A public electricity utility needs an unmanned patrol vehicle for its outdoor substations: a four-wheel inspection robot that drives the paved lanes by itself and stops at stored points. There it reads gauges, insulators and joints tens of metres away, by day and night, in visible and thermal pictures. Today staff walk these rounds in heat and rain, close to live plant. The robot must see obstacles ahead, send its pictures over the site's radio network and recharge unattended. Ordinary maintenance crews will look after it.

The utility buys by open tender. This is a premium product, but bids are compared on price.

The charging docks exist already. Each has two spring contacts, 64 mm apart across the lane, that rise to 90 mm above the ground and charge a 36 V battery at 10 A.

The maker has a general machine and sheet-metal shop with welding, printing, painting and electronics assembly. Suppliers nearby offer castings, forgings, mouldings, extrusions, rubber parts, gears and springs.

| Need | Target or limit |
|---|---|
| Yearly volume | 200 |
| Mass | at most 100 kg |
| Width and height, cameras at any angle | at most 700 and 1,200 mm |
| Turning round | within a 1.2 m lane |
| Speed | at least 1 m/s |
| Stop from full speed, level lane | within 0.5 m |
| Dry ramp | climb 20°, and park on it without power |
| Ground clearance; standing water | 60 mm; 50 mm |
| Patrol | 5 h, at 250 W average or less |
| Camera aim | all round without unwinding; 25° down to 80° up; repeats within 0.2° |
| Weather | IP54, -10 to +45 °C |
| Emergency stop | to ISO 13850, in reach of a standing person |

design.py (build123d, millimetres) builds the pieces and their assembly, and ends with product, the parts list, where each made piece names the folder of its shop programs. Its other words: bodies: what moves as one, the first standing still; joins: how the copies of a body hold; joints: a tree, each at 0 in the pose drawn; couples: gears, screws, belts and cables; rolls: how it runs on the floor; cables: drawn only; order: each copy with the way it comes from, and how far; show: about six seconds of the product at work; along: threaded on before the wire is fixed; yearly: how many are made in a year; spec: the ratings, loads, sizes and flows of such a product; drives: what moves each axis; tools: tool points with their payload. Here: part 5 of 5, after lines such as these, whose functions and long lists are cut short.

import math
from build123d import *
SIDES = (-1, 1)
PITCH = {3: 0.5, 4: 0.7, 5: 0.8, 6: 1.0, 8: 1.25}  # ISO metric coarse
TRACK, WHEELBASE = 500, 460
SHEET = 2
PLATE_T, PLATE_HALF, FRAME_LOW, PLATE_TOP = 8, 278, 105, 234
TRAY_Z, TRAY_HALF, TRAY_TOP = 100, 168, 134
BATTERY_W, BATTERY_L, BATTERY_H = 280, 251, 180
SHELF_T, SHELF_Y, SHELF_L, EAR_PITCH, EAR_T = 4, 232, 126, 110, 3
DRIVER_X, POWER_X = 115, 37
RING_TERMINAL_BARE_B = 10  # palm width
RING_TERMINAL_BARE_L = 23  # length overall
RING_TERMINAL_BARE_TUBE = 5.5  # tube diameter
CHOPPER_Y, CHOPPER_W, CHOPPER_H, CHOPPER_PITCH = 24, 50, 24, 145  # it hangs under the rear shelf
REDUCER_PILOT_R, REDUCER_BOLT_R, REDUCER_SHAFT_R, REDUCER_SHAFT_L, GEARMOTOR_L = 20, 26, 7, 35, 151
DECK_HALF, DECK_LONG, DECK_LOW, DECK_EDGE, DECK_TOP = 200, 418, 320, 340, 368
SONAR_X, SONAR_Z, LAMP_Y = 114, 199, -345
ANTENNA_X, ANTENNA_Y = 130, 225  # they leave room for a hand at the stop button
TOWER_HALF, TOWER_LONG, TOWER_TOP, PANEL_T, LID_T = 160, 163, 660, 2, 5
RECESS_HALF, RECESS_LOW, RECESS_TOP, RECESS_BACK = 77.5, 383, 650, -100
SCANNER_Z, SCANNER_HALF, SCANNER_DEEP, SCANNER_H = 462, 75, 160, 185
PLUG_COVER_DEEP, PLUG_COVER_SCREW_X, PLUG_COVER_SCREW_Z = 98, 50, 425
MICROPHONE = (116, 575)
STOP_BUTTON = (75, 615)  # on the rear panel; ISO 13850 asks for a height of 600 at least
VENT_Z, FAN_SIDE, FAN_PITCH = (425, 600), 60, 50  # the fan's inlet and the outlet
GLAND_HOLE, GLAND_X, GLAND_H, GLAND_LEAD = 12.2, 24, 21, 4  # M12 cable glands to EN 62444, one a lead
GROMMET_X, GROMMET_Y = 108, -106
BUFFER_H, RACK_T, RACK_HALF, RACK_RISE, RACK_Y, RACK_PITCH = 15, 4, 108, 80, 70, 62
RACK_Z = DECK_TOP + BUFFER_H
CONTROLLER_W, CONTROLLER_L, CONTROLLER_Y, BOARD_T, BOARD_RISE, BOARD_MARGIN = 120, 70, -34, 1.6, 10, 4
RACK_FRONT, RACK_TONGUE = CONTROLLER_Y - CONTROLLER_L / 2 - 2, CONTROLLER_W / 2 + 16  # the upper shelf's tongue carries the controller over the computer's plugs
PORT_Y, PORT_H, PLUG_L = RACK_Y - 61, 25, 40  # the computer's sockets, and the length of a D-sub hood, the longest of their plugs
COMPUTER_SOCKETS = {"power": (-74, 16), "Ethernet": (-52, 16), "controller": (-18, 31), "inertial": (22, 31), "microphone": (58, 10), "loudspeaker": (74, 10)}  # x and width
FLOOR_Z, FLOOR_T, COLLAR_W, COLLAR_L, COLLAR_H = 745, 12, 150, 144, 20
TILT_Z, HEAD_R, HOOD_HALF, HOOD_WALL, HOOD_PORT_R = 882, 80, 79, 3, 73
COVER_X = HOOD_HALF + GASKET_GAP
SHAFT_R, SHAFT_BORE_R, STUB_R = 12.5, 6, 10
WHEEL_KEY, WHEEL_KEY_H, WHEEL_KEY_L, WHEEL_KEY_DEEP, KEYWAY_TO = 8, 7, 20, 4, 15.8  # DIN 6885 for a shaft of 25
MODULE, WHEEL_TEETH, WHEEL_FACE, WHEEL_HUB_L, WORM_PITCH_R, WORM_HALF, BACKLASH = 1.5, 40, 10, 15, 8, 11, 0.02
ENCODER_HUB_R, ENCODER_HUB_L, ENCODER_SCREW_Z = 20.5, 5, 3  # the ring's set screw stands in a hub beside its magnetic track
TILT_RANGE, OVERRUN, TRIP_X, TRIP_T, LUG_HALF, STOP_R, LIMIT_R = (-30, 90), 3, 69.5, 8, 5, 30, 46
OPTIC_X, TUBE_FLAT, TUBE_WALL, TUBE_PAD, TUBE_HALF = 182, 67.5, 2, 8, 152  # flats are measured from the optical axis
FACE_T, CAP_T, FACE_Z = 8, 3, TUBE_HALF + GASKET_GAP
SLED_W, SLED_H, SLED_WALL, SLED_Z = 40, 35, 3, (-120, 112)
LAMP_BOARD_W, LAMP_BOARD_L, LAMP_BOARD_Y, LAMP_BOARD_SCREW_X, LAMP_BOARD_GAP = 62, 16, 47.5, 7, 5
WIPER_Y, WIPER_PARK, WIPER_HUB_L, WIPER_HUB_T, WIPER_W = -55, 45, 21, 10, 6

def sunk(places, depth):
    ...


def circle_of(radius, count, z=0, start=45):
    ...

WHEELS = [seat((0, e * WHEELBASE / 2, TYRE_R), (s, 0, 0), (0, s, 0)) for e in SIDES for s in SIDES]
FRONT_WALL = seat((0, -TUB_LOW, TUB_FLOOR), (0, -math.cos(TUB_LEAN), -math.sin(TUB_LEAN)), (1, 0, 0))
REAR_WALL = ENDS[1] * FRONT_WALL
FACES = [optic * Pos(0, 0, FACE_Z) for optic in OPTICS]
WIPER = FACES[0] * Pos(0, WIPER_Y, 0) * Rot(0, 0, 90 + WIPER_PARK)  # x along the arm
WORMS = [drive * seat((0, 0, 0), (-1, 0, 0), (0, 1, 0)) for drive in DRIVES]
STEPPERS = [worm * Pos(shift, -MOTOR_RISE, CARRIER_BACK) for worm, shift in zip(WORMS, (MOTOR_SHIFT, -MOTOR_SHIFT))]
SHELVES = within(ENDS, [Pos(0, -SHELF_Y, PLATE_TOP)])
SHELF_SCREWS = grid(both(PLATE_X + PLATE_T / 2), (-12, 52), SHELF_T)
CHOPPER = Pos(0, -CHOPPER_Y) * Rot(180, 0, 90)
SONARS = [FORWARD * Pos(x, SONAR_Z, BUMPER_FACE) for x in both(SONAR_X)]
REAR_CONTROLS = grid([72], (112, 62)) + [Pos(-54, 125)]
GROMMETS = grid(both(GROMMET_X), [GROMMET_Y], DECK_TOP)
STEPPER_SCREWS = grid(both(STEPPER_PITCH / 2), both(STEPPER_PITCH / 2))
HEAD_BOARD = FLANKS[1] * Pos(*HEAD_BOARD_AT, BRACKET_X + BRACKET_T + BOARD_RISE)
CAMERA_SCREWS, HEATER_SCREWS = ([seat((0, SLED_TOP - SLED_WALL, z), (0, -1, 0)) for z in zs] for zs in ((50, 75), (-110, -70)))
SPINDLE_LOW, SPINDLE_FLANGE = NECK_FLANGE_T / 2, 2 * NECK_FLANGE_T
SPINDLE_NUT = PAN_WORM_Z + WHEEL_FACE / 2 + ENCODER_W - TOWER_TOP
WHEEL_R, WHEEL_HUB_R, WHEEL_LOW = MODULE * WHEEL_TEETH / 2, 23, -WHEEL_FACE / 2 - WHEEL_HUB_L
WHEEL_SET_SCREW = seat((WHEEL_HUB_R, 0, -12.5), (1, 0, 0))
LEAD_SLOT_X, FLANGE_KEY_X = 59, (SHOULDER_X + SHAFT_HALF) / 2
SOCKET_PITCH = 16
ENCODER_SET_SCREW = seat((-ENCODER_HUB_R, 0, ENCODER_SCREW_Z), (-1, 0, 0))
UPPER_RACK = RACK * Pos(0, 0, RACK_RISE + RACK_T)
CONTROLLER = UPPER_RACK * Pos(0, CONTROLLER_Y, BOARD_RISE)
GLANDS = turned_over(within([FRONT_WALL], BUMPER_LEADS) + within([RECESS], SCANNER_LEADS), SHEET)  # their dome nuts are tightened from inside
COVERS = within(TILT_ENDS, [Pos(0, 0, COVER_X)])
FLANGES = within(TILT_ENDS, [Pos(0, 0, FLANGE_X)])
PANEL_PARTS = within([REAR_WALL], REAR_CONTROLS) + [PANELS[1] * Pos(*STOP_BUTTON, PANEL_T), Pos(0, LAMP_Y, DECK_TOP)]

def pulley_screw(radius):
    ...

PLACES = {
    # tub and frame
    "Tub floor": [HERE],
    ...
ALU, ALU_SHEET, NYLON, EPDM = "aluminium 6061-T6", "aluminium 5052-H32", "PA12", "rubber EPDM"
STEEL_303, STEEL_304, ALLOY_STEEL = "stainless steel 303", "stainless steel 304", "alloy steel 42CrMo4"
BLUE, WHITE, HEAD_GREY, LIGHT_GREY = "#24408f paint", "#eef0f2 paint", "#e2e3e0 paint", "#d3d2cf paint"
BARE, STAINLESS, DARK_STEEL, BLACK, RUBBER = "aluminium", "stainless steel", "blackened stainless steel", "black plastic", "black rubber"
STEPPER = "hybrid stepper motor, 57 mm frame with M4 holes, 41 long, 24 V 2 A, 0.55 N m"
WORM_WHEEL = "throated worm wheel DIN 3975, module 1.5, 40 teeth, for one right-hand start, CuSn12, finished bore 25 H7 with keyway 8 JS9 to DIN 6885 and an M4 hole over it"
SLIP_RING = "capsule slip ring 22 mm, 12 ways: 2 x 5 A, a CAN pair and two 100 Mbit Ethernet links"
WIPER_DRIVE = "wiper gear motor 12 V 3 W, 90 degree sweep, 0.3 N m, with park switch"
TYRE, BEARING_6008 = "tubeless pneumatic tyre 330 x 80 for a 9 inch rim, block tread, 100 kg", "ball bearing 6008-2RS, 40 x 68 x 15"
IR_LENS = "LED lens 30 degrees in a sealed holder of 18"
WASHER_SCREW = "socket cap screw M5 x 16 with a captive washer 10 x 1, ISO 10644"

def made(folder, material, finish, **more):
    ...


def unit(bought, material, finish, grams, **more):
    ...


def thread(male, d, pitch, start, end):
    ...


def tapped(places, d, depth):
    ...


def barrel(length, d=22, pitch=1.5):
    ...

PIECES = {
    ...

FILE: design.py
    "Spindle": made("spindle", STEEL_303, STAINLESS, threads=[thread(True, 25, 1.5, (0, 0, SPINDLE_NUT - 0.5), (0, 0, SPINDLE_NUT + 6))]),
    "Spindle screw": {"bought": "ISO10642 M5x16", "finish": STAINLESS},
    "Slip ring": unit(SLIP_RING, "aluminium", "black anodised aluminium", 45),
    "Slip ring rotor": unit(SLIP_RING, "PBT-GF30", BLACK, 15),
    "Slip ring screw": {"bought": "ISO7380 M3x8", "finish": STAINLESS},
    "Pan hub": made("pan_hub", ALU, BARE),
    "Pan seal": unit("rotary shaft seal 45 x 62 x 8, type A, nbr", "rubber NBR", RUBBER, 24),
    "Pan bearing outer ring": unit(BEARING_6008, "bearing steel 100Cr6", "ground steel", 135),
    "Pan bearing inner ring": unit(BEARING_6008, "bearing steel 100Cr6", "ground steel", 55),
    "Pan hub spacer": made("pan_hub_spacer", ALU, BARE),
    "Spindle spacer": made("spindle_spacer", ALU, BARE),
    "Head floor": made("head_floor", ALU, HEAD_GREY),
    "Pan hub screw": {"bought": "ISO4762 M5x16", "finish": STAINLESS},
    "Spindle nut": unit("slotted ring or lock nut M25x1.5, 6 slots, 33 x 4", "brass", "nickel", 12, threads=[thread(False, 25, 1.5, (0, 0, 0), (0, 0, 4))]),
    "Worm wheel": unit(WORM_WHEEL, "phosphor bronze", "bronze", 365, threads=tapped([WHEEL_SET_SCREW], 4, WHEEL_HUB_R - KEYWAY_TO)),

    "Wheel key": {"bought": "parallel key DIN6885 A 8 x 7 x 20, steel C45", "finish": "bright steel"},
    "Wheel set screw": {"bought": "ISO4026 M4x6"},
    "Encoder ring": unit("magnetic encoder ring 44 on a set-screw hub, bore 25, absolute 14 bit", "stainless steel 430", "dark grey steel", 70, threads=tapped([ENCODER_SET_SCREW], 3, ENCODER_HUB_R - SHAFT_R)),
    "Encoder set screw": {"bought": "ISO4026 M3x8"},
    "Encoder reader": unit("absolute magnetic encoder reader, 14 bit SSI, 3.3 V", "PBT-GF30", BLACK, 8),
    "Reader screw": {"bought": "ISO7380 M3x8", "finish": STAINLESS},
    "Worm carrier": made("worm_carrier", ALU, BARE),
    "Carrier screw": unit(WASHER_SCREW, STEEL_304, STAINLESS, 4.2, threads=barrel(15, 5, PITCH[5])),
    "Worm": made("worm", ALLOY_STEEL, "ground steel"),
    "Worm bearing outer ring": {"bought": "BEARING 608"},
    "Worm bearing inner ring": {"bought": "BEARING 608"},
    "Worm shim": unit("shim ring DIN 988 16 x 22 x 0.5", "steel", "bright steel", 0.7),
    "Motor plate": made("motor_plate", ALU, BARE),
    "Motor plate screw": {"bought": "ISO4762 M3x10", "finish": STAINLESS},
    "Stepper": unit(STEPPER, "laminated steel", "black paint", 440, threads=tapped(STEPPER_SCREWS, 4, 5)),
    "Stepper shaft": unit(STEPPER, "stainless steel 303", "ground steel", 12),
    "Stepper screw": {"bought": "ISO4762 M4x10", "finish": STAINLESS},
    "Worm pulley": unit("timing pulley GT2, 40 teeth, 6 mm belt, bore 8, M3 set screw", "aluminium 6061", BARE, 15, threads=tapped([pulley_screw(9)], 3, 5)),
    "Motor pulley": unit("timing pulley GT2, 20 teeth, 6 mm belt, bore 6.35, M3 set screw", "aluminium 6061", BARE, 6, threads=tapped([pulley_screw(8)], 3, 4.8)),
    "Pulley set screw": {"bought": "ISO4026 M3x5"},
    "Belt": unit("timing belt round-tooth 2 mm, 6 wide, endless, 200 long, 100 teeth", "rubber", RUBBER, 1.5, flexible=True),
    "Bracket shim": made("bracket_shim", STEEL_304, STAINLESS),
    "Gear bracket": made("gear_bracket", ALU, BARE),
    "Gear bracket screw": unit(WASHER_SCREW, STEEL_304, STAINLESS, 4.2, threads=barrel(15, 5, PITCH[5])),
    "Gear bracket dowel": {"bought": "ISO2338 4x14"},
    "Heat block": made("heat_block", ALU, BARE),
    "Heat block screw": {"bought": "ISO4762 M3x14", "finish": STAINLESS},
    "Gap pad": unit("self-adhesive insulating thermal gap pad 6 W/m K, 20 x 10 x 3", "silicone", "grey rubber", 1.8),
    "Head board": made("head_board", "FR4", "green"),
    "Hood": made("hood", "aluminium 6063-T6", HEAD_GREY),
    "Hood screw": {"bought": "ISO7380 M3x10", "finish": STAINLESS},
    "Blanking screw": {"bought": "ISO7380 M3x4", "finish": STAINLESS},
    "Head gasket": made("head_gasket", EPDM, RUBBER),
    "Cover dowel": {"bought": "ISO2338 5x16"},
    "Side cover": made("side_cover", ALU, HEAD_GREY),
    "Cover screw": {"bought": "ISO4762 M4x16", "finish": DARK_STEEL},
    "Tilt bearing outer ring": {"bought": "BEARING 6005"},
    "Tilt bearing inner ring": {"bought": "BEARING 6005"},
    "Tilt seal": unit("rotary shaft seal 25 x 40 x 7, type AS, nbr", "rubber NBR", RUBBER, 12),
    "Stop pin": {"bought": "ISO2338 6x16"},
    "Limit sensor": unit("inductive limit sensor 5-24 V, NPN, NC, 3 mm range on any metal", "PBT-GF30", "orange plastic", 4),
    "Limit screw": {"bought": "ISO7380 M3x10", "finish": STAINLESS},
    "Tilt shaft": made("tilt_shaft", STEEL_304, STAINLESS),
    "Shaft circlip": unit("shaft circlip DIN 471 25 x 1.2, groove 23.9 x 1.3", "spring steel", "blackened steel", 1.8, flexible=True),
    "Shaft shim": unit("shim ring DIN 988 37 x 47 x 0.5", "steel", "bright steel", 2.5),
    "Trip ring": made("trip_ring", ALU, BARE),
    "Trip set screw": {"bought": "ISO4026 M4x10"},
    "Flange key": {"bought": "parallel key DIN6885 A 4 x 4 x 14, steel C45", "finish": "bright steel"},
    "Tilt flange": made("tilt_flange", ALU, HEAD_GREY),
    "Flange screw": {"bought": "ISO4762 M5x16", "finish": STAINLESS},
    "Flange dowel": {"bought": "ISO2338 4x14"},
    "Flange set screw": {"bought": "ISO4026 M5x20"},
    "Shaft O-ring": {"bought": "ORING 25x1.5"},
    "Spigot O-ring": {"bought": "ORING 27.5x1.5"},
    "Camera tube": made("camera_tube", "aluminium 6063-T6", HEAD_GREY),
    "Sunshield": made("sunshield", ALU_SHEET, HEAD_GREY),
    "Shield spacer": unit("aluminium round spacer M4 x 5, plain, outside 8", "aluminium", BARE, 0.5),
    "Shield screw": {"bought": "ISO7380 M4x12", "finish": STAINLESS},
    "Sled": made("sled", ALU, BARE),
    "Sled screw": {"bought": "ISO7380 M3x6", "finish": DARK_STEEL},
    "Zoom camera": unit("network camera module 1080p, 30x optical zoom, 12 V 6 W, with outputs for heater, lamps and wiper", "aluminium", "black paint", 340, threads=tapped(sunk(CAMERA_SCREWS, SLED_WALL), 4, 7)),
    "Thermal camera": unit("uncooled thermal camera module 640 x 480, 25 mm autofocus lens, Ethernet, 12 V 4 W, with a heater output", "aluminium", "black paint", 400, threads=tapped(sunk(CAMERA_SCREWS, SLED_WALL), 4, 7)),
    "Heater": unit("PTC heater 12 V 10 W with fan, thermostat and thermal fuse", "aluminium", BARE, 90, threads=tapped(sunk(HEATER_SCREWS, SLED_WALL), 4, 7)),
    "Camera screw": {"bought": "ISO4762 M4x8", "finish": STAINLESS},
    "Housing gasket": made("housing_gasket", EPDM, RUBBER),
    "Rear cap": made("rear_cap", ALU, HEAD_GREY),
    "Cap screw": {"bought": "ISO7380 M3x10", "finish": STAINLESS},
    "Visible faceplate": made("visible_faceplate", ALU, HEAD_GREY),
    "Thermal faceplate": made("thermal_faceplate", ALU, HEAD_GREY),
    "Faceplate screw": {"bought": "ISO4762 M3x12", "finish": DARK_STEEL},
    "Visible window": unit("coated tempered glass window, stepped 62 / 54 x 8", "glass", "#15171b glass", 50),
    "Window O-ring": {"bought": "ORING 54x1.5"},
    "Window retainer": made("window_retainer", ALU, "black anodised aluminium"),
    "Retainer screw": {"bought": "ISO7380 M3x6", "finish": STAINLESS},
    "Thermal window": unit("germanium window 68.6 x 3, hard carbon coated", "germanium", "#2c2e33 glass", 59),
    "Bezel gasket": made("bezel_gasket", EPDM, RUBBER),
    "Bezel": made("bezel", ALU, "black anodised aluminium"),
    "Bezel screw": {"bought": "ISO7380 M3x8", "finish": STAINLESS},
    "Lamp holder": unit(IR_LENS, "PC", BLACK, 1.5),
    "Lamp lens": unit(IR_LENS, "acrylic", "#55575c glass", 0.7),
    "Lamp board": made("lamp_board", "FR4", "black"),
    "Lamp heat sink": made("lamp_heat_sink", ALU, BARE),
    "Lamp board screw": {"bought": "ISO7380 M3x10", "finish": STAINLESS},
    "Wiper drive": unit(WIPER_DRIVE, "PA6-GF30", BLACK, 70),
    "Wiper shaft": unit(WIPER_DRIVE, "stainless steel 303", STAINLESS, 4),
    "Wiper O-ring": {"bought": "ORING 5x1.5"},
    "Wiper drive screw": {"bought": "ISO7380 M3x8", "finish": STAINLESS},
    "Wiper hub": made("wiper_hub", ALU, BARE),
    "Wiper arm": made("wiper_arm", "stainless spring steel 301", STAINLESS, flexible=True),
    "Blade holder": made("blade_holder", ALU, BARE),
    "Wiper arm screw": {"bought": "ISO7380 M3x4", "finish": STAINLESS},
    "Wiper set screw": {"bought": "ISO4026 M3x4"},
    "Wiper blade": unit("wiper blade rubber, 58 long", "rubber EPDM", RUBBER, 0.5),
}


def copies(name, *numbers):
    return [f"{name}-{k}" for k in numbers or range(1, len(PLACES[name]) + 1)]


def every(*names):
    return [copy for name in names for copy in copies(name)]


def share(k, shares, *names):
    """The copies that belong to the k-th of several like sub-assemblies."""
    return [copy for name in names for copy in copies(name)[k * len(PLACES[name]) // shares:(k + 1) * len(PLACES[name]) // shares]]


def place_of(copy):
    name, number = copy.rsplit("-", 1)
    return PLACES[name][int(number) - 1]


def numbers(vector):
    return [round(value, 4) + 0.0 for value in vector]


def axis_of(place, local=(0, 0, 1)):
    return (place * Pos(local)).position - place.position


def joined(how, small, large):
    """Each copy of the first piece with its own copy of the second."""
    return [[copy, host, how] for k, host in enumerate(copies(large)) for copy in share(k, len(PLACES[large]), small)]


def hinge(name, on, place, axis=(0, 0, 1), **more):
    return {"name": name, "type": "hinge", "on": on, "moves": name, "at": numbers(place.position), "axis": numbers(axis_of(place, axis)), **more}


# ---------------------------------------------------------------- what moves as one, and what is joined for good

WHEEL_NAMES = ["front right wheel", "front left wheel", "rear right wheel", "rear left wheel"]
AXES = ["pan", "tilt"]
BODIES = {
    "chassis": copies("Tub floor"),
    **{wheel: share(k, 4, "Reducer shaft", "Reducer key", "Axle", "Wheel bearing inner ring", "Axle spacer", "Hub key", "Hub", "Tab washer", "Axle nut",
                    "Rim", "Tyre", "Valve", "Wheel bolt", "Hub cap") for k, wheel in enumerate(WHEEL_NAMES)},
    # The slip ring's rotor is turned by its own leads, tied to the gear bracket, and a belt runs while it stands here on the head
    "pan": every("Head floor", "Slip ring rotor", "Pan hub", "Pan seal", "Pan bearing outer ring", "Pan hub spacer", "Pan hub screw", "Encoder reader", "Reader screw",
                 "Worm carrier", "Carrier screw", "Worm bearing outer ring", "Worm shim", "Motor plate", "Motor plate screw", "Stepper", "Stepper screw", "Belt", "Bracket shim", "Gear bracket",
                 "Gear bracket screw", "Gear bracket dowel", "Heat block", "Heat block screw", "Gap pad", "Head board", "Hood", "Hood screw", "Blanking screw", "Head gasket",
                 "Cover dowel", "Side cover", "Cover screw", "Tilt bearing outer ring", "Shaft shim", "Tilt seal", "Stop pin", "Limit sensor", "Limit screw")
    + share(1, 2, "Board standoff", "Board screw"),
    **{f"{axis} worm": share(k, 2, "Worm", "Worm bearing inner ring", "Worm pulley") + share(k, 4, "Pulley set screw") for k, axis in enumerate(AXES)},
    **{f"{axis} rotor": share(k, 2, "Stepper shaft", "Motor pulley") + share(k + 2, 4, "Pulley set screw") for k, axis in enumerate(AXES)},
    "tilt": every("Tilt shaft", "Tilt bearing inner ring", "Shaft circlip", "Trip ring", "Trip set screw", "Flange key", "Tilt flange", "Flange screw", "Flange dowel",
                  "Flange set screw", "Shaft O-ring", "Spigot O-ring", "Camera tube", "Sunshield", "Shield spacer", "Shield screw", "Sled", "Sled screw", "Zoom camera", "Thermal camera", "Heater",
                  "Camera screw", "Housing gasket", "Rear cap", "Cap screw", "Visible faceplate", "Thermal faceplate", "Faceplate screw", "Visible window",
                  "Window O-ring", "Window retainer", "Retainer screw", "Thermal window", "Bezel gasket", "Bezel", "Bezel screw", "Lamp holder", "Lamp lens",
                  "Lamp board", "Lamp heat sink", "Lamp board screw", "Wiper drive", "Wiper O-ring", "Wiper drive screw")
    + share(1, 2, "Worm wheel", "Wheel key", "Wheel set screw", "Encoder ring", "Encoder set screw"),
    "wiper": every("Wiper hub", "Wiper arm", "Blade holder", "Wiper arm screw", "Wiper shaft", "Wiper set screw", "Wiper blade"),
}

# Screws and nuts in metal go in with medium threadlocker, but for those of the charging contacts. Screws that pass an outer wall, and the recess's
# wings and floor on the front panel, are bedded in sealant. Neither is listed
JOINS = [
    ["Tub front-1", "Tub floor-1", "weld"], ["Tub rear-1", "Tub floor-1", "weld"], *joined("weld", "Side rail", "Tub floor"),
    ["End rail-1", "Tub front-1", "weld"], ["End rail-2", "Tub rear-1", "weld"], ["Recess floor-1", "Scanner bracket-1", "weld"],
    *joined("press", "Frame dowel", "Side plate"), *joined("press", "Tray nut", "Battery tray"), *joined("press", "Bracket nut", "Scanner bracket"),
    *joined("press", "Bumper insert", "Bumper"),  # melted in with a hot tip
    *joined("press", "Reducer key", "Reducer shaft"), *joined("press", "Wheel bearing inner ring", "Axle"), *joined("press", "Wheel seal", "Wheel housing"),
    *joined("press", "Tyre", "Rim"),  # the beads are levered over the lip and held on their seats by the air
    *joined("press", "Valve", "Rim"),  # pulled in until its rubber collar snaps through
    *joined("press", "Hub cap", "Rim"),
    *joined("glue", "Deck seal", "Deck middle"), ["Deck end seal-1", "Deck front-1", "glue"], ["Deck end seal-2", "Deck rear-1", "glue"],
    ["Seam rib-1", "Deck front-1", "glue"], ["Seam rib-2", "Deck rear-1", "glue"],  # elastic adhesive, which lets plastic and metal grow apart; its bead is left out
    *joined("glue", "Microphone", "Front panel"), *joined("glue", "Stop ring", "Rear panel"),
    *joined("press", "Pan seal", "Pan hub"), *joined("press", "Pan bearing inner ring", "Spindle"), *joined("press", "Worm bearing inner ring", "Worm"),
    *joined("press", "Cover dowel", "Head floor"), *joined("press", "Gear bracket dowel", "Head floor"), *joined("glue", "Gap pad", "Heat block"),
    *joined("glue", "Head gasket", "Side cover"), *joined("press", "Tilt bearing inner ring", "Tilt shaft"), *joined("press", "Tilt seal", "Side cover"),
    *[[pin, "Side cover-2", "press"] for pin in copies("Stop pin")], *joined("press", "Flange dowel", "Tilt flange"),
    *joined("glue", "Lamp holder", "Visible faceplate"), *joined("glue", "Wiper blade", "Blade holder"),
    ["Seam seal-1", "Deck front-1", "glue"], ["Seam seal-2", "Deck rear-1", "glue"], *joined("glue", "Lid seal", "Lid"), *joined("glue", "Corner seal", "Post"),
    *[[pad, host, "glue"] for pad, host in zip(copies("Battery pad"), 4 * copies("Battery tray") + sorted(4 * copies("Battery strap")))],
]


# ---------------------------------------------------------------- cables

# The sockets of the two main boards, by their places on the board
CONTROLLER_SOCKETS = {name: (14 * k - 42, y) for y, row in ((-26, ("supply", "stop", "right sonar", "scanner", "left sonar", "lamp", "contactor")),
                                                            (24, ("CAN", "computer", "serial", "head", "head data", "fan", "battery")))
                      for k, name in enumerate(row)} | {"stop line": (50, 3)}
HEAD_SOCKETS = {"supply": (-30, -12), "pan motor": (-30, 12), "tilt motor": (30, -4), "pan encoder": (30, -17), "tilt encoder": (-10.5, 26), "front limit": (-21.5, 26),
                "rear limit": (29, 12), "visible": (3, 26), "thermal": (18.5, 26), "video": (38, 13)}


def lead(d, finish, corners, bodies=("chassis",), change=0):
    """A cable along straight runs with rounded corners. From its point number change on, it lies on the second body."""
    corners = [Vector(corner) for corner in corners]
    runs = [(b - a).normalized() for a, b in zip(corners, corners[1:])]
    points = [(corners[0], runs[0])]
    for corner, before, after in zip(corners[1:], runs, runs[1:]):
        back = 3.2 * d * math.tan(math.radians(before.get_angle(after) / 2))
        points += [(corner - before * back, before), (corner + after * back, after)]
    points.append((corners[-1], runs[-1]))
    return {"d": d, "finish": finish, "through": [[bodies[-(k >= change)], numbers(p), numbers(way)] for k, (p, way) in enumerate(points)]}


def over(start, z, end, *between):
    """Up from one terminal, across at a height and down to another."""
    return [start, (*start[:2], z), *[(x, y, z) for x, y in between], (*end[:2], z), end]


def socket(name):
    return tuple((CONTROLLER * Pos(*CONTROLLER_SOCKETS[name], BOARD_T)).position)


def head_socket(name, x):
    """The last two corners of a lead to the head board."""
    point = (HEAD_BOARD * Pos(*HEAD_SOCKETS[name], BOARD_T)).position
    return [(x, point.Y, point.Z), tuple(point)]


def riser(side, lane, low, high, end):
    """Through one of a deck grommet's six lanes, and on to a terminal in the tower."""
    x, y, _ = (GROMMETS[side > 0] * circle_of(9.5, 6, start=0)[lane]).position
    return over((x, y, low), high, end)


def behind(place, *depths):
    return [tuple((place * Pos(0, 0, -depth)).position) for depth in depths]


def scanner_lead(side, high, end):
    """From one of the scanner's plugs through its gland, and up beside the controller."""
    x, z = side * GLAND_X, PLUG_COVER_SCREW_Z
    return [(x, RECESS_BACK - 24, SCANNER_Z - 16), (x, RECESS_BACK - 24, z), (x, -50, z), *over((side * (RACK_TONGUE + 7), -50, z), high, end)]


def port(name, spare):
    """From one of the computer's sockets straight through the room for its plug, and so much further."""
    x = COMPUTER_SOCKETS[name][0]
    return [(x, PORT_Y, PORT_Z), (x, PORT_Y - PLUG_L - spare, PORT_Z)]


def ported(name, spare, x, high, end):
    """On from there to the rack's side, and up to a terminal on its upper shelf."""
    start = port(name, spare)
    return [*start, *over((x, *start[-1][1:]), high, end)]


def switch(k):
    """The Ethernet switch's supply socket, then its five ports."""
    return (-RACK_PITCH, RACK_Y + SOCKET_PITCH * (k - 2.5), SWITCH_Z)


def lug(k, beyond=0):
    """The mouth of a charging contact's ring terminal, or a point on its axis."""
    reach = RING_TERMINAL_BARE_L - RING_TERMINAL_BARE_B / 2 + beyond
    return tuple((PLACES["Contact lug"][k] * Pos(reach, 0, RING_TERMINAL_BARE_TUBE / 2)).position)


def fused(side, y):
    return (side * 21 - POWER_X, y, PLATE_TOP + SHELF_T + 24)


def driver(x, y):
    return (x, y, PLATE_TOP + SHELF_T + 38)


RED, GREY, GREEN, ORANGE = "red plastic", "grey plastic", "green plastic", "orange plastic"
STUD_Z, CONTACTOR_Z, CONVERTER_Z = (PLATE_TOP + SHELF_T + height for height in (33, 59, 32))
BATTERY_Z, PORT_Z = TRAY_Z + SHEET + BATTERY_H + 16, RACK_Z + RACK_T + PORT_H
SWITCH_Z, RADIO_Z = (UPPER_RACK.position.Z + height for height in (30, 28))
SLIP_RING_Z = TOWER_TOP + SPINDLE_LOW
CHOPPER_SOCKET = tuple((SHELVES[1] * CHOPPER * Pos(CHOPPER_W / 2 + 5, 0, 9)).position)
CORNERS = [(s, e) for e in SIDES for s in SIDES]

CABLES = [
    # 36 V: battery, contactor, drivers, converters, charging
    lead(6.5, RED, over((12, 0, BATTERY_Z), 320, (-19, 194, STUD_Z))), lead(6.5, BLACK, over((-12, 0, BATTERY_Z), 320, (-55, 194, STUD_Z))),
    lead(6.5, RED, over((-19, 270, STUD_Z), 335, (26, SHELF_Y, CONTACTOR_Z))), lead(6.5, RED, over((48, SHELF_Y, CONTACTOR_Z), 348, (-55, 270, STUD_Z))),
    *[lead(5.5, BLACK, over(fused(s, 257), 305, driver(s * 100, 269))) for s in SIDES],
    *[lead(5.5, BLACK, over(fused(s, 207), 304, driver(s * 100, -269), (s * 75, 150), (s * 75, -150))) for s in SIDES],
    *[lead(4, BLACK, over(fused(s, 217), 294, (s * 31, -191, CONVERTER_Z), (s * 31, 150))) for s in SIDES],
    *[lead(4, colour, [lug(k), *over(lug(k, 31), 281, fused(s, 237))]) for k, (s, colour) in enumerate(zip(SIDES, (BLACK, RED)))],
    lead(4, RED, [CHOPPER_SOCKET, *over((0, 312, CHOPPER_SOCKET[2]), 312, fused(1, 227))]),
    lead(5, BLACK, [*behind(REAR_WALL * REAR_CONTROLS[1], 20, 39), (-42, 303, 296), (-16, 247, 296), fused(1, 247)]),
    lead(3, BLACK, [*behind(REAR_WALL * REAR_CONTROLS[0], 32, 46), (-72, 311, 292), (-80, 247, 292), (-58, 247, 292), fused(-1, 247)]),
    lead(3, GREEN, over(fused(-1, 227), 300, tuple((SHELVES[1] * SHELF_SCREWS[2] * Pos(0, 0, 2.2)).position))),  # bonds frame and tub to the battery's minus
    # wheel motors with their brakes, encoders, and the CAN bus
    *[lead(6, ORANGE, [(s * 62.5, e * 220, 200.5), (s * 62.5, e * 152, 200.5), (s * 95, e * 152, 298), (s * 95, e * 192, 298), driver(s * 95, e * 192)]) for s, e in CORNERS],
    *[lead(4, GREEN, [(s * 23, e * 222, 197), (s * 23, e * 162, 197), (s * 125, e * 162, 292), (s * 125, e * 192, 292), driver(s * 125, e * 192)]) for s, e in CORNERS],
    *[lead(3, GREY, over(driver(-120, e * 276), 288, driver(120, e * 276))) for e in SIDES],
    lead(3, GREY, over(driver(135, -272), 312, driver(135, 272), (124, -150), (124, 150))),
    lead(3, GREY, [driver(-135, 272), (-135, 272, 312), (-118, 150, 312), *riser(-1, 2, 312, 536, socket("CAN"))]),
    # the stop line, from the controller through all four drivers
    lead(3.5, RED, [driver(-110, -192), (-110, -192, 302), *riser(-1, 1, 302, 552, socket("stop line"))]),
    lead(3.5, RED, over(driver(-140, -192), 290, driver(110, -192), (-140, -225), (110, -225))),
    lead(3.5, RED, over(driver(140, -192), 302, driver(140, 192), (132, -160), (132, 160))),
    lead(3.5, RED, over(driver(110, 192), 290, driver(-110, 192), (110, 168), (-110, 168))),
    # from the tub up into the tower
    lead(4.5, RED, [(-44, -191, CONVERTER_Z), (-44, -191, 314), *riser(-1, 5, 314, 520, socket("supply"))]),
    lead(3.5, RED, [(44, -191, CONVERTER_Z), (44, -191, 314), *riser(1, 4, 314, 570, switch(0))]),
    lead(3, GREY, [(56, 207, 250), (56, 207, 314), (98, 150, 314), *riser(1, 3, 314, 512, socket("contactor"))]),
    lead(3, GREY, [(55, 0, BATTERY_Z - 6), (55, 0, 332), *riser(1, 2, 332, 520, socket("battery"))]),
    *[lead(GLAND_LEAD, GREY, [*behind(SONARS[s > 0], 24, 38), *behind(GLANDS[s > 0], 22, -GLAND_H - 14), (s * GLAND_X, -315, 310), (s * 106, -160, 310),
                              *riser(s, 4 + (s > 0), 310, 528, socket(name))]) for s, name in zip(SIDES, ("right sonar", "left sonar"))],
    lead(3, GREY, [(0, LAMP_Y, DECK_TOP - 16), (0, LAMP_Y, 320), (116, -160, 320), *riser(1, 0, 320, 536, socket("lamp"))]),
    *[lead(3, BLACK, [(s * ANTENNA_X, ANTENNA_Y, DECK_TOP - 14), (s * ANTENNA_X, ANTENNA_Y, 322), (s * 112, 150, 322), *riser(s, 2 - s, 322, 580, (RACK_PITCH, 78.5 + s * 8.5, RADIO_Z))])
      for s in SIDES],
    # in the tower
    lead(3, RED, [*behind(PANEL_PARTS[3], 42, 60), (-28, -12, STOP_BUTTON[1]), (*socket("stop")[:2], 500), socket("stop")]),
    lead(GLAND_LEAD, BLACK, scanner_lead(-1, 544, socket("scanner"))), lead(GLAND_LEAD, GREEN, scanner_lead(1, 560, switch(1))),
    lead(3.5, RED, ported("power", 5, -98, 512, socket("computer"))), lead(3.5, GREEN, ported("Ethernet", 14, -104, 528, switch(2))),
    lead(3, GREY, ported("controller", 23, -98, 520, socket("serial"))), lead(3, GREY, ported("inertial", 23, 94, 522, (0, RACK_Y, RADIO_Z))),
    lead(2.5, GREY, [*ported("microphone", 14, 100, MICROPHONE[1], (MICROPHONE[0], -135, MICROPHONE[1]))[:-1], (MICROPHONE[0], 9 - TOWER_LONG, MICROPHONE[1])]),
    lead(2.5, BLACK, [*port("loudspeaker", 5), (GROMMET_X, PORT_Y - PLUG_L - 5, PORT_Z), (GROMMET_X, GROMMET_Y, PORT_Z), (GROMMET_X, GROMMET_Y, 298), (84, 150, 298), (70, 310, 298),
                      *behind(REAR_WALL * REAR_CONTROLS[2], 32, 16)]),
    lead(4, GREEN, over(switch(5), 522, (RACK_PITCH, 53, RADIO_Z))),
    lead(2.5, GREY, over((22, 153, VENT_Z[0] + FAN_SIDE / 2), 536, socket("fan"))),
    *[lead(3.5, colour, [(x, -4, SLIP_RING_Z - 2.5), (x, -4, 600), (*socket(name)[:2], 540), socket(name)]) for x, name, colour in ((0, "head", RED), (6, "head data", GREY))],
    *[lead(4, GREEN, [(x, 4, SLIP_RING_Z - 2.5), (x, 4, 600), (*switch(k)[:2], 560), switch(k)]) for x, k in ((-4, 3), (3, 4))],
    lead(2.5, "white plastic", [(27.5, -249, 476), (36, -257, 472), (60, -247, 465), (78.5, -227, 463), (80, -180, 465), (SCANNER_HALF, -170, 466)]),  # the service lead
    lead(4, BLACK, [(SCANNER_HALF, -170, 500), (81, -170, 514), (81, -177, 560), (81, -170, 604), (SCANNER_HALF, -170, 618)]),  # the lead of the window's heater
    # in the head, above the slip ring
    lead(4, GREEN, [(0, 2.5, SLIP_RING_Z + 50), (0, 2.5, 806), (20, 58, 806), (46, 63, 846), (73, 62, 846), *head_socket("video", 73)], ["pan"]),
    lead(4, BLACK, [(0, -2.5, SLIP_RING_Z + 50), (0, -2.5, 806), (22, -46, 806), (73, -46, 798), *head_socket("supply", 73)], ["pan"]),
    lead(3.5, ORANGE, [(-5, -50, 838), (72, -50, 825), *head_socket("pan motor", 72)], ["pan"]),
    lead(3.5, ORANGE, [(-45, 25, 812.8), (-45, 25, 799), (-20, 68, 799), (72, 68, 803), *head_socket("tilt motor", 72)], ["pan"]),
    lead(2.5, GREY, [(30, 0, 788), (30, 0, 797.5), (30, 61, 790), (69, 61, 790), *head_socket("pan encoder", 69)], ["pan"]),
    lead(2.5, GREY, [(46.5, 4, 853), (68, 4, 853), *head_socket("tilt encoder", 68)], ["pan"]),
    *[lead(2.5, GREY, [(COVER_X - 10, s * 43, 898), (60, s * 43, 898), (60, s * 48, 870), (68, s * 40, 852), *head_socket(name, 68)], ["pan"])
      for s, name in zip(SIDES, ("front limit", "rear limit"))],
    # through the hollow tilt shaft: power, Ethernet and control of each housing, with a loop that lets the camera come out of its tube
    *[lead(3.5, BLACK, [*head_socket(name, 71)[::-1], (71, y + 10, 852), (x - 3, y + 22, 880), (x - 3, y + 18, 925), (x, 0, 925), (x, 0, TILT_Z), (s * 136, 0, TILT_Z),
                        (s * 136, 125, TILT_Z), (s * 150, 125, 910), (s * 150, 50, 910), (s * OPTIC_X, 20, TILT_Z), (s * OPTIC_X, -8, TILT_Z)], ["pan", "tilt"], 10)
      for s, name, x, y in ((-1, "visible", LEAD_SLOT_X - 3, 12), (1, "thermal", LEAD_SLOT_X + 3, 22))],
    *[lead(2.5, RED, [(s * (OPTIC_X + 12), -8, 870), (s * (OPTIC_X + 12), 60, 870)], ["tilt"]) for s in SIDES],
    lead(2.5, RED, [(-OPTIC_X, -16, TILT_Z + 21), (-OPTIC_X, -16, TILT_Z + LAMP_BOARD_Y), (-OPTIC_X, LAMP_BOARD_GAP + BOARD_T - FACE_Z, TILT_Z + LAMP_BOARD_Y)], ["tilt"]),
    lead(2.5, GREY, [(-OPTIC_X - 21, -16, 872), (-OPTIC_X - 34, -16, 872), (-OPTIC_X - 34, -135, 834), (-OPTIC_X - 17, -135, 834)], ["tilt"]),
]


# ---------------------------------------------------------------- order of assembly

UP, DOWN, LEFT, RIGHT, AHEAD, ASTERN = (0, 0, 1), (0, 0, -1), (1, 0, 0), (-1, 0, 0), (0, -1, 0), (0, 1, 0)


def first(*names):
    return [{"put": list(names)}]


def put(names, way, travel):
    return [{"put": names, "from": numbers(way), "travel": travel}]


def steer(names, *moves):
    return [{"put": names, "path": [numbers(move) for move in moves]}]


def fit(names, travel):
    """Each copy comes along its own axis, from the -z end if the travel is negative; those that come the same way share a step."""
    steps = {}
    for name in names:
        steps.setdefault(tuple(numbers(axis_of(place_of(name)) * math.copysign(1, travel))), []).append(name)
    return [step for way, group in steps.items() for step in put(group, way, abs(travel))]


def group(name, *steps):
    return [{"group": name, "steps": sum(steps, [])}]


def build(name, way, travel, *steps):
    return group(name, *steps) + put(["@" + name], way, travel)


def glands(k):
    return fit(share(k, 2, "Gland O-ring"), 5) + fit(share(k, 2, "Cable gland"), 10) + fit(share(k, 2, "Gland nut"), 10)


def wheel_drive(k):
    own, out = lambda *names: share(k, 4, *names), axis_of(WHEELS[k])
    bearing = lambda n: share(2 * k + n, 8, "Wheel bearing outer ring", "Wheel bearing inner ring")
    return (group(f"gearmotor {k + 1}", first(*own("Wheel reducer", "Wheel motor", "Wheel brake and encoder", "Reducer shaft")), fit(own("Reducer key"), 10))
            + steer([f"@gearmotor {k + 1}"], out * -(REDUCER_SHAFT_L + 0.5), (0, 0, 240)) + fit(own("Reducer screw"), 20)
            + build(f"bearing unit {k + 1}", out, 30, first(*own("Wheel housing")), fit(bearing(0), 50), fit(own("Housing spacer"), 35), fit(own("Axle spacer"), 35),
                    fit(bearing(1), 30), fit(own("Housing circlip"), 15), fit(own("Axle"), -100), steer(own("Hub key"), (0, 0, 4), out * 35),
                    fit(own("Wheel seal"), -40), fit(own("Housing O-ring"), -10))
            + fit(own("Housing screw"), 25) + fit(own("Hub"), 40) + fit(own("Tab washer"), 15) + fit(own("Axle nut"), 15))


def wheel(k):
    own = lambda *names: share(k, 4, *names)
    return (build(WHEEL_NAMES[k] + " set", axis_of(WHEELS[k]), 80, first(*own("Rim")), fit(own("Valve"), -36), fit(own("Tyre"), 90))
            + fit(own("Wheel bolt"), 20) + fit(own("Hub cap"), 15))


def worm_unit(k):
    """The worm on its bearings, slid into the carrier."""
    bearing = lambda n: share(2 * k + n, 4, "Worm bearing outer ring", "Worm bearing inner ring")
    return group(f"{AXES[k]} worm unit", first(*share(k, 2, "Worm carrier")),
                 build(f"{AXES[k]} worm set", axis_of(WORMS[k]), 80, first(*share(k, 2, "Worm")), fit(bearing(0), -10), fit(bearing(1), 30)),
                 fit(share(k, 2, "Worm shim"), 25))


def belt_drive(k):
    own, screw = lambda *names: share(k, 2, *names), f"Pulley set screw-{k + 1}"
    return (build(f"{AXES[k]} motor", axis_of(WORMS[k]), 70, first(*own("Motor plate")), fit(own("Stepper", "Stepper shaft"), -25), fit(own("Stepper screw"), 12),
                  fit(own("Motor pulley"), 20), fit(share(k + 2, 4, "Pulley set screw"), 8))
            + fit(own("Motor plate screw"), 15) + fit(own("Worm pulley"), 20) + steer([screw], axis_of(place_of(screw)) * 12, axis_of(WORMS[k]) * 25)
            + fit(own("Belt"), 15))


def on_key(k, travel):
    """Worm wheel and encoder ring of one axis."""
    own = lambda name: share(k, 2, name)
    return fit(own("Worm wheel"), travel) + fit(own("Wheel set screw"), 10) + fit(own("Encoder ring"), travel) + fit(own("Encoder set screw"), 12)


def side_cover(k, *more):
    """It slides over its bearing and onto the floor's dowels."""
    own = lambda *names: share(k, 2, *names)
    return build(f"cover {k + 1}", axis_of(COVERS[k]), 55, first(*own("Side cover")), fit(own("Head gasket"), -5), fit(own("Shaft shim"), -15), *more)


def housing(k, camera, *faceplate):
    """The empty tube goes on the shaft. The camera is plugged in front of it, and the lead's loop is drawn back through the open rear."""
    own, out = lambda *names: share(k, 2, *names), axis_of(FLANGES[k])
    return (fit(own("Flange key"), 8)
            + build(f"housing {k + 1}", out, 25, first(*own("Camera tube")),
                    build(f"flange {k + 1}", -out, 15, first(*own("Tilt flange")), fit(own("Flange dowel"), 12), fit(own("Shaft O-ring"), -8), fit(own("Spigot O-ring"), 8)),
                    fit(own("Flange screw"), 20))
            + fit(own("Flange set screw"), 25)
            + build(f"camera {k + 1}", AHEAD, 300, first(*own("Sled")), put(copies(camera) + own("Heater"), UP, 10), fit(own("Camera screw"), 45))
            + fit(own("Sled screw"), 10) + fit(share(k, 4, "Housing gasket"), 10) + build(f"faceplate {k + 1}", AHEAD, 45, *faceplate) + fit(own("Faceplate screw"), 15)
            + fit(share(k + 2, 4, "Housing gasket"), 10) + fit(own("Rear cap"), 10) + fit(own("Cap screw"), 15)
            + fit(own("Shield spacer"), 10) + put(own("Sunshield"), (out + UP).normalized(), 60) + fit(own("Shield screw"), 15))


def hood():
    """It goes down between the covers while they stand 1 out on their dowels."""
    eased = {copy: numbers(axis_of(cover)) for k, cover in enumerate(COVERS)
             for copy in share(k, 2, "Side cover", "Head gasket", "Shaft shim") + k * every("Stop pin", "Limit sensor", "Limit screw")}
    return [{**put(["Hood-1"], UP, 210)[0], "aside": eased}] + fit(every("Cover screw"), 30) + fit(every("Hood screw"), 12) + fit(every("Blanking screw"), 6)


# In service: drivers, converters and fuses lie under the deck's ends, computer and controller behind the thumb screws' panel, and the head's drives under the hood.
# The battery charges in place; to change it, tower and middle deck come off. Its straps take a 250 long driver.
# Pan backlash is set at the carrier's slots before its stepper goes on. The tilt carrier is screwed down on its ledge for good, on the bench and before its stepper too;
# that worm's height and the covers' bores are then gauged from their seats, and the bracket's shim makes up the difference. The worms run in EP grease.
# Belt tension is set at the steppers' slots. The head board's leads are plugged with the left cover drawn back along the shaft and the hood off.
# Cables are laid as their units go in, and tyres are levered on; the steps show neither
ORDER = sum([
    # the welded tub with its bumper, and the frame in it
    first("Tub floor-1"), put(["Tub front-1"], AHEAD, 60), put(["Tub rear-1"], ASTERN, 60), put(["Side rail-1"], LEFT, 20), put(["Side rail-2"], RIGHT, 20),
    put(["End rail-1"], AHEAD, 20), put(["End rail-2"], ASTERN, 20),
    glands(0),
    build("bumper", axis_of(FRONT_WALL), 30, first("Bumper-1"), fit(every("Bumper insert"), 10), fit(share(0, 2, "Sonar", "Sonar face"), 30),
          fit(share(1, 2, "Sonar", "Sonar face"), 30), fit(every("Sonar nut"), 25)), fit(every("Bumper screw"), 10),
    build("charging unit", DOWN, 40, first("Charge block-1"), fit(every("Contact O-ring"), 5), fit(every("Charge contact"), 45), fit(every("Contact nut"), 25),
          fit(["Charge gasket-1"], -30)),
    fit(every("Charge block screw"), 15), fit(every("Contact lug"), -15), fit(every("Lug nut"), 15),
    build("frame", UP, 270, first("Side plate-1"), put(share(0, 2, "Frame dowel"), LEFT, 12), put(every("Bulkhead"), LEFT, 15), fit(share(0, 2, "Frame screw"), 25),
          build("left plate", LEFT, 15, first("Side plate-2"), put(share(1, 2, "Frame dowel"), RIGHT, 12)), fit(share(1, 2, "Frame screw"), 25),
          build("tray", DOWN, 40, first("Battery tray-1"), fit(every("Tray nut"), 5), fit(share(0, 3, "Battery pad"), 5)), fit(every("Tray screw"), 15)),
    put(every("Frame shim"), UP, 270), *[wheel_drive(k) for k in range(4)],
    # posts, controls, battery and power shelves
    put(share(0, 4, "Post") + share(2, 4, "Post"), AHEAD, 30), put(share(1, 4, "Post") + share(3, 4, "Post"), ASTERN, 30), fit(every("Post screw"), 35),
    fit(every("Deck beam"), 10), fit(every("Beam screw"), 15),
    fit(every("Panel O-ring")[:-2], 5), fit(every("Power button", "Charge socket", "Loudspeaker"), 45), fit(every("Panel nut")[:-2], 42),
    put(["Battery-1"], UP, 270),
    *[build(f"strap {k + 1}", UP, 270, first(*share(k, 2, "Battery strap")), fit(share(k + 1, 3, "Battery pad"), 5)) for k in range(2)], fit(every("Strap screw"), 10),
    build("front shelf", UP, 120, first("Drive shelf-1"), fit(share(0, 2, "Motor driver") + every("Converter 24 V", "Converter 12 V"), 10), fit(share(0, 2, "Unit screw"), 10)),
    build("rear shelf", UP, 120, first("Drive shelf-2"), fit(share(1, 2, "Motor driver") + every("Contactor", "Fuse block"), 10), fit(share(1, 2, "Unit screw"), 10),
          fit(["Brake chopper-1"], 10), fit(every("Chopper screw"), 10)),
    fit(every("Shelf screw"), 12),
    # the deck, with the electronics on it
    build("deck", UP, 340, first("Deck middle-1"), put(every("Deck seal"), DOWN, 50), fit(every("Deck grommet", "Buffer"), 10), fit(every("Buffer foot screw"), 10),
          fit(["Electronics tray-1"], 10), fit(every("Buffer screw"), 10), fit(["Computer-1"], 10), fit(copies("Rack screw", 1, 2, 3, 4), 10),
          fit(every("Rack post"), 10), fit(["Radio shelf-1"], 10), fit(every("Network switch", "Inertial unit", "Radio"), 10), fit(copies("Rack screw")[4:], 10),
          fit(share(0, 2, "Board standoff"), 10), fit(["Controller board-1"], 10), fit(share(0, 2, "Board screw"), 10)),
    build("front deck", UP, 60, first("Deck front-1"), put(["Deck end seal-1"], DOWN, 50), put(["Seam seal-1"], ASTERN, 10), put(["Seam rib-1"], UP, 60), fit(every("Panel O-ring")[-1:], 5),
          fit(every("Lamp base", "Lamp dome"), 20), fit(every("Panel nut")[-1:], 18)),
    build("rear deck", UP, 60, first("Deck rear-1"), put(["Deck end seal-2"], DOWN, 50), put(["Seam seal-2"], AHEAD, 10), put(["Seam rib-2"], UP, 60), fit(every("Antenna O-ring"), 5),
          fit(every("Antenna"), 20), fit(every("Antenna nut"), 15)),
    fit(every("Deck screw"), 12),
    # the tower
    put(["Tower gasket-1"], UP, 300), put(share(0, 2, "Corner seal"), RIGHT, 10), put(share(1, 2, "Corner seal"), LEFT, 10),
    build("front", UP, 300, first("Scanner bracket-1"), put(["Recess floor-1"], DOWN, 10), fit(every("Bracket nut"), 5), glands(1), put(["Front panel-1"], AHEAD, 10), fit(every("Recess screw"), 10),
          fit(["Microphone-1"], 12), put(every("Scanner", "Scanner window", "Scanner cap"), AHEAD, 70), fit(every("Scanner screw"), 12),
          fit(["Plug cover-1"], 100), fit(every("Plug cover screw"), 110)),
    build("back", UP, 300, first("Rear panel-1"), fit(["Fan-1"], -10), fit(every("Vent gasket"), 5), fit(every("Filter mat"), 10), fit(every("Vent cover"), 10),
          fit(every("Fan screw"), 30), fit(every("Vent nut"), 12),
          fit(["Stop ring-1"], 5), fit(["Panel O-ring-4"], 5), fit(["Stop button-1"], 45), fit(["Panel nut-4"], 42)),
    put(["Side panel-1"], RIGHT, 30), put(["Side panel-2"], LEFT, 30), fit(every("Panel screw", "Thumb screw"), 15), put(["Lid gasket-1"], UP, 15),

    # the head, built on the lid
    build("head", UP, 30, first("Neck-1"), fit(["Neck plate-1"], 5), fit(every("Neck plate screw"), 8),
          fit(["Spindle-1"], 80), fit(every("Spindle screw"), 20), fit(every("Slip ring", "Slip ring rotor"), -60),
          fit(every("Slip ring screw"), 15), fit(["Neck O-ring-1"], -10), fit(["Lid-1"], -10), put(["Lid seal-1"], AHEAD, 5), put(["Lid seal-2"], ASTERN, 5),
          fit(every("Neck bolt"), 30), fit(every("Neck nut"), 15),
          build("pan bearings", UP, 120, first("Pan hub-1"), fit(["Pan seal-1"], -10), fit(share(0, 2, "Pan bearing outer ring", "Pan bearing inner ring"), 60),
                fit(["Pan hub spacer-1"], 50), fit(["Spindle spacer-1"], 50), fit(share(1, 2, "Pan bearing outer ring", "Pan bearing inner ring"), 15),
                build("floor", UP, 30, first("Head floor-1"), fit(every("Cover dowel"), -15), fit(every("Gear bracket dowel"), 10)), fit(every("Pan hub screw"), 25)),
          fit(["Wheel key-1"], 6), on_key(0, 45), fit(["Spindle nut-1"], 10),
          worm_unit(0), steer(["@pan worm unit"], (0, -4.2, 0), (0, 0, 45)), fit(share(0, 2, "Carrier screw"), 25), belt_drive(0), fit(["Bracket shim-1"], 10),
          build("tilt drive", UP, 130, first("Gear bracket-1"), fit(every("Encoder reader"), 10), fit(every("Reader screw"), 10),
                fit(every("Heat block"), 5), fit(every("Heat block screw"), 15), fit(every("Gap pad"), 5),
                worm_unit(1), put(["@tilt worm unit"], RIGHT, 20), fit(share(1, 2, "Carrier screw"), 25), belt_drive(1)),
          fit(every("Gear bracket screw"), 20), fit(share(1, 2, "Board standoff"), 10), fit(["Head board-1"], 10), fit(share(1, 2, "Board screw"), 10),
          build("tilt shaft set", UP, 40, first("Tilt shaft-1"), fit(["Wheel key-2"], 6), on_key(1, 125), fit(["Trip ring-1"], 55), fit(["Trip set screw-1"], 10),
                fit(every("Shaft circlip"), 50), *[fit(share(k, 2, "Tilt bearing outer ring", "Tilt bearing inner ring"), 45) for k in range(2)]),
          side_cover(0), side_cover(1, fit(every("Stop pin"), -10), fit(every("Limit sensor"), 10), fit(every("Limit screw"), 12)),
          hood(), fit(every("Tilt seal"), -35)),
    fit(every("Lid screw"), 20),
    # the camera housings and the wheels
    housing(0, "Zoom camera", first("Visible faceplate-1"), fit(every("Window O-ring", "Wiper O-ring"), -8), fit(["Visible window-1"], -12), fit(["Window retainer-1"], 5),
            fit(every("Retainer screw"), 8), fit(share(0, 2, "Lamp holder", "Lamp lens"), 10), fit(share(1, 2, "Lamp holder", "Lamp lens"), 10), fit(["Lamp heat sink-1"], -5),
            fit(["Lamp board-1"], -5), fit(every("Lamp board screw"), 12), fit(every("Wiper drive", "Wiper shaft"), -20), fit(every("Wiper drive screw"), 10),
            build("wiper set", AHEAD, 12, first("Wiper hub-1"), fit(["Wiper arm-1"], 5), fit(share(0, 2, "Wiper arm screw"), 6), fit(["Blade holder-1"], -5),
                  fit(share(1, 2, "Wiper arm screw"), 6), fit(["Wiper blade-1"], -5)), fit(["Wiper set screw-1"], 6)),
    housing(1, "Thermal camera", first("Thermal faceplate-1"), fit(["Bezel gasket-1"], 8), fit(["Thermal window-1"], 8), fit(["Bezel-1"], 10), fit(every("Bezel screw"), 10)),
    *[wheel(k) for k in range(4)],
], [])

product = {
    "name": "Substation inspection robot",
    "yearly": 200,
    "pieces": PIECES,
    "bodies": BODIES,
    "joins": JOINS,
    "joints": [
        *[hinge(name, "chassis", Pos((place * Pos(0, 0, TRACK / 2)).position), LEFT) for name, place in zip(WHEEL_NAMES, WHEELS)],
        hinge("pan", "chassis", Pos(0, 0, FLOOR_Z)),
        hinge("tilt", "pan", Pos(0, 0, TILT_Z), RIGHT, range=list(TILT_RANGE)),
        hinge("wiper", "tilt", WIPER, DOWN, range=[0, 2 * WIPER_PARK]),
        *[hinge(f"{axis} worm", "pan", place) for axis, place in zip(AXES, WORMS)],
        *[hinge(f"{axis} rotor", "pan", place) for axis, place in zip(AXES, STEPPERS)],
    ],
    "couples": [
        {"follows": "pan worm", "drive": "pan", "ratio": -WHEEL_TEETH, "between": ["Worm-1", "Worm wheel-1"]},
        {"follows": "tilt worm", "drive": "tilt", "ratio": WHEEL_TEETH, "between": ["Worm-2", "Worm wheel-2"]},
        *[{"follows": f"{axis} rotor", "drive": f"{axis} worm", "between": share(k, 2, "Motor pulley", "Worm pulley"), "belt": f"Belt-{k + 1}"} for k, axis in enumerate(AXES)],
    ],
    "rolls": {"along": list(AHEAD), "wheels": [[name, tyre] for name, tyre in zip(WHEEL_NAMES, copies("Tyre"))]},
    # Wheel: 0.64 N m x 40 x 0.9 = 23 N m at 75 rpm. Head: 0.55 N m x 80 x 0.44 = 19 N m when slow, which the head board's limit of 1.05 A cuts to 10; the worm's lead of 5.4 degrees holds it without a brake.
    # A brake holds 0.7 N m x 40 = 28 N m, or 170 N at its tyre. On 25 degrees the robot pulls with 333 N and its uphill axle carries as little as 86 N:
    #   the downhill pair gives 339 N and the uphill pair 69 more. On the flat they slip at 0.50 g and the robot tips at 0.62 g; the drivers slow it at 0.3 g at most, and at 0.15 g on slopes above 5 degrees.
    "drives": [
        *[{"joint": name, "by": share(k, 4, "Wheel motor", "Reducer shaft"), "rated": 20, "peak": 45, "speed": 450, "brake": True} for k, name in enumerate(WHEEL_NAMES)],
        {"joint": "pan", "by": ["Stepper-1", "Stepper shaft-1"], "rated": 8, "peak": 8, "speed": 60},
        {"joint": "tilt", "by": ["Stepper-2", "Stepper shaft-2"], "rated": 10, "peak": 10, "speed": 30},
        {"joint": "wiper", "by": ["Wiper drive-1", "Wiper shaft-1"], "rated": 0.3, "peak": 0.6, "speed": 90},
    ],
    "tools": [{"on": window, "at": numbers((face * Pos(0, 0, FACE_T)).position), "payload_kg": 0}
              for window, face in zip(every("Visible window", "Thermal window"), FACES)],
    # Rails. 36 V: the battery, 60 A, through the fuse block, whose relay the power button works; the dock's contacts and the socket charge it at 10 A.
    #   One lead bonds frame and tub to its minus.
    # Drive bus, 36 V: through the contactor to the four drivers, 20 A peak each. Each driver has its motor and brake on the orange lead and its
    #   encoder on the green one, and all four hang on the controller's CAN bus. The chopper is on the drivers' side of the contactor: it holds the bus under 48 V
    #   and takes the 68 J of a stop, also with the battery cut off or full.
    # 24 V, 8 A: from its converter to the controller, which feeds computer, scanner, fan, lamp, both sonars, the contactor's coil, the stop line and the slip ring.
    # Stop line, 24 V, 1.5 A: the only supply of the four brakes, and the safe-torque-off input of each driver. It is apart from the drive bus, so turning motors cannot feed it.
    #   The stop button's two contacts break both poles of this line and of the contactor's coil: the springs close the brakes with no help from software.
    #   The first contact also opens the transistor that feeds the head. The controller reads both and the contactor's mirror contact.
    #   A latch keeps line and coil off when the button is released, until all three agree and the operator resets it.
    # 12 V, 4 A: from its converter to the Ethernet switch, which powers the radio. The computer serves the inertial unit, the microphone and the loudspeaker.
    # Head, 24 V, 4 A: the head board drives both steppers (orange), reads both encoders and both tilt limits (grey) and makes 12 V for the housings.
    #   There each camera's port feeds the heater, and the visible one also lamps and wiper. Both cameras' Ethernet passes head board and slip ring to the switch.
    "cables": CABLES,
    "order": ORDER,
    "show": [{"move": {"roll": 500}, "seconds": 1.5}, {"move": {"pan": 90, "tilt": 45}, "seconds": 1.5}, {"move": {"wiper": 90}, "seconds": 0.6},
             {"move": {"wiper": 0}, "seconds": 0.6}, {"move": {"pan": -45, "tilt": -20}, "seconds": 2.2}, {"move": {"roll": 900, "pan": 0, "tilt": 0}, "seconds": 1.2}],
    "spec": {"size": [None, 580, 1000], "grams": 70000, "volts": 36, "watts": 250, "ip": 54, "run_hours": 5, "hot": {heater: 40 for heater in copies("Heater")},
             "loads": [{"joint": name, "newton_metres": 45} for name in WHEEL_NAMES[:1]] + [{"joint": "pan", "newton_metres": 8}, {"joint": "tilt", "newton_metres": 10}]},
}
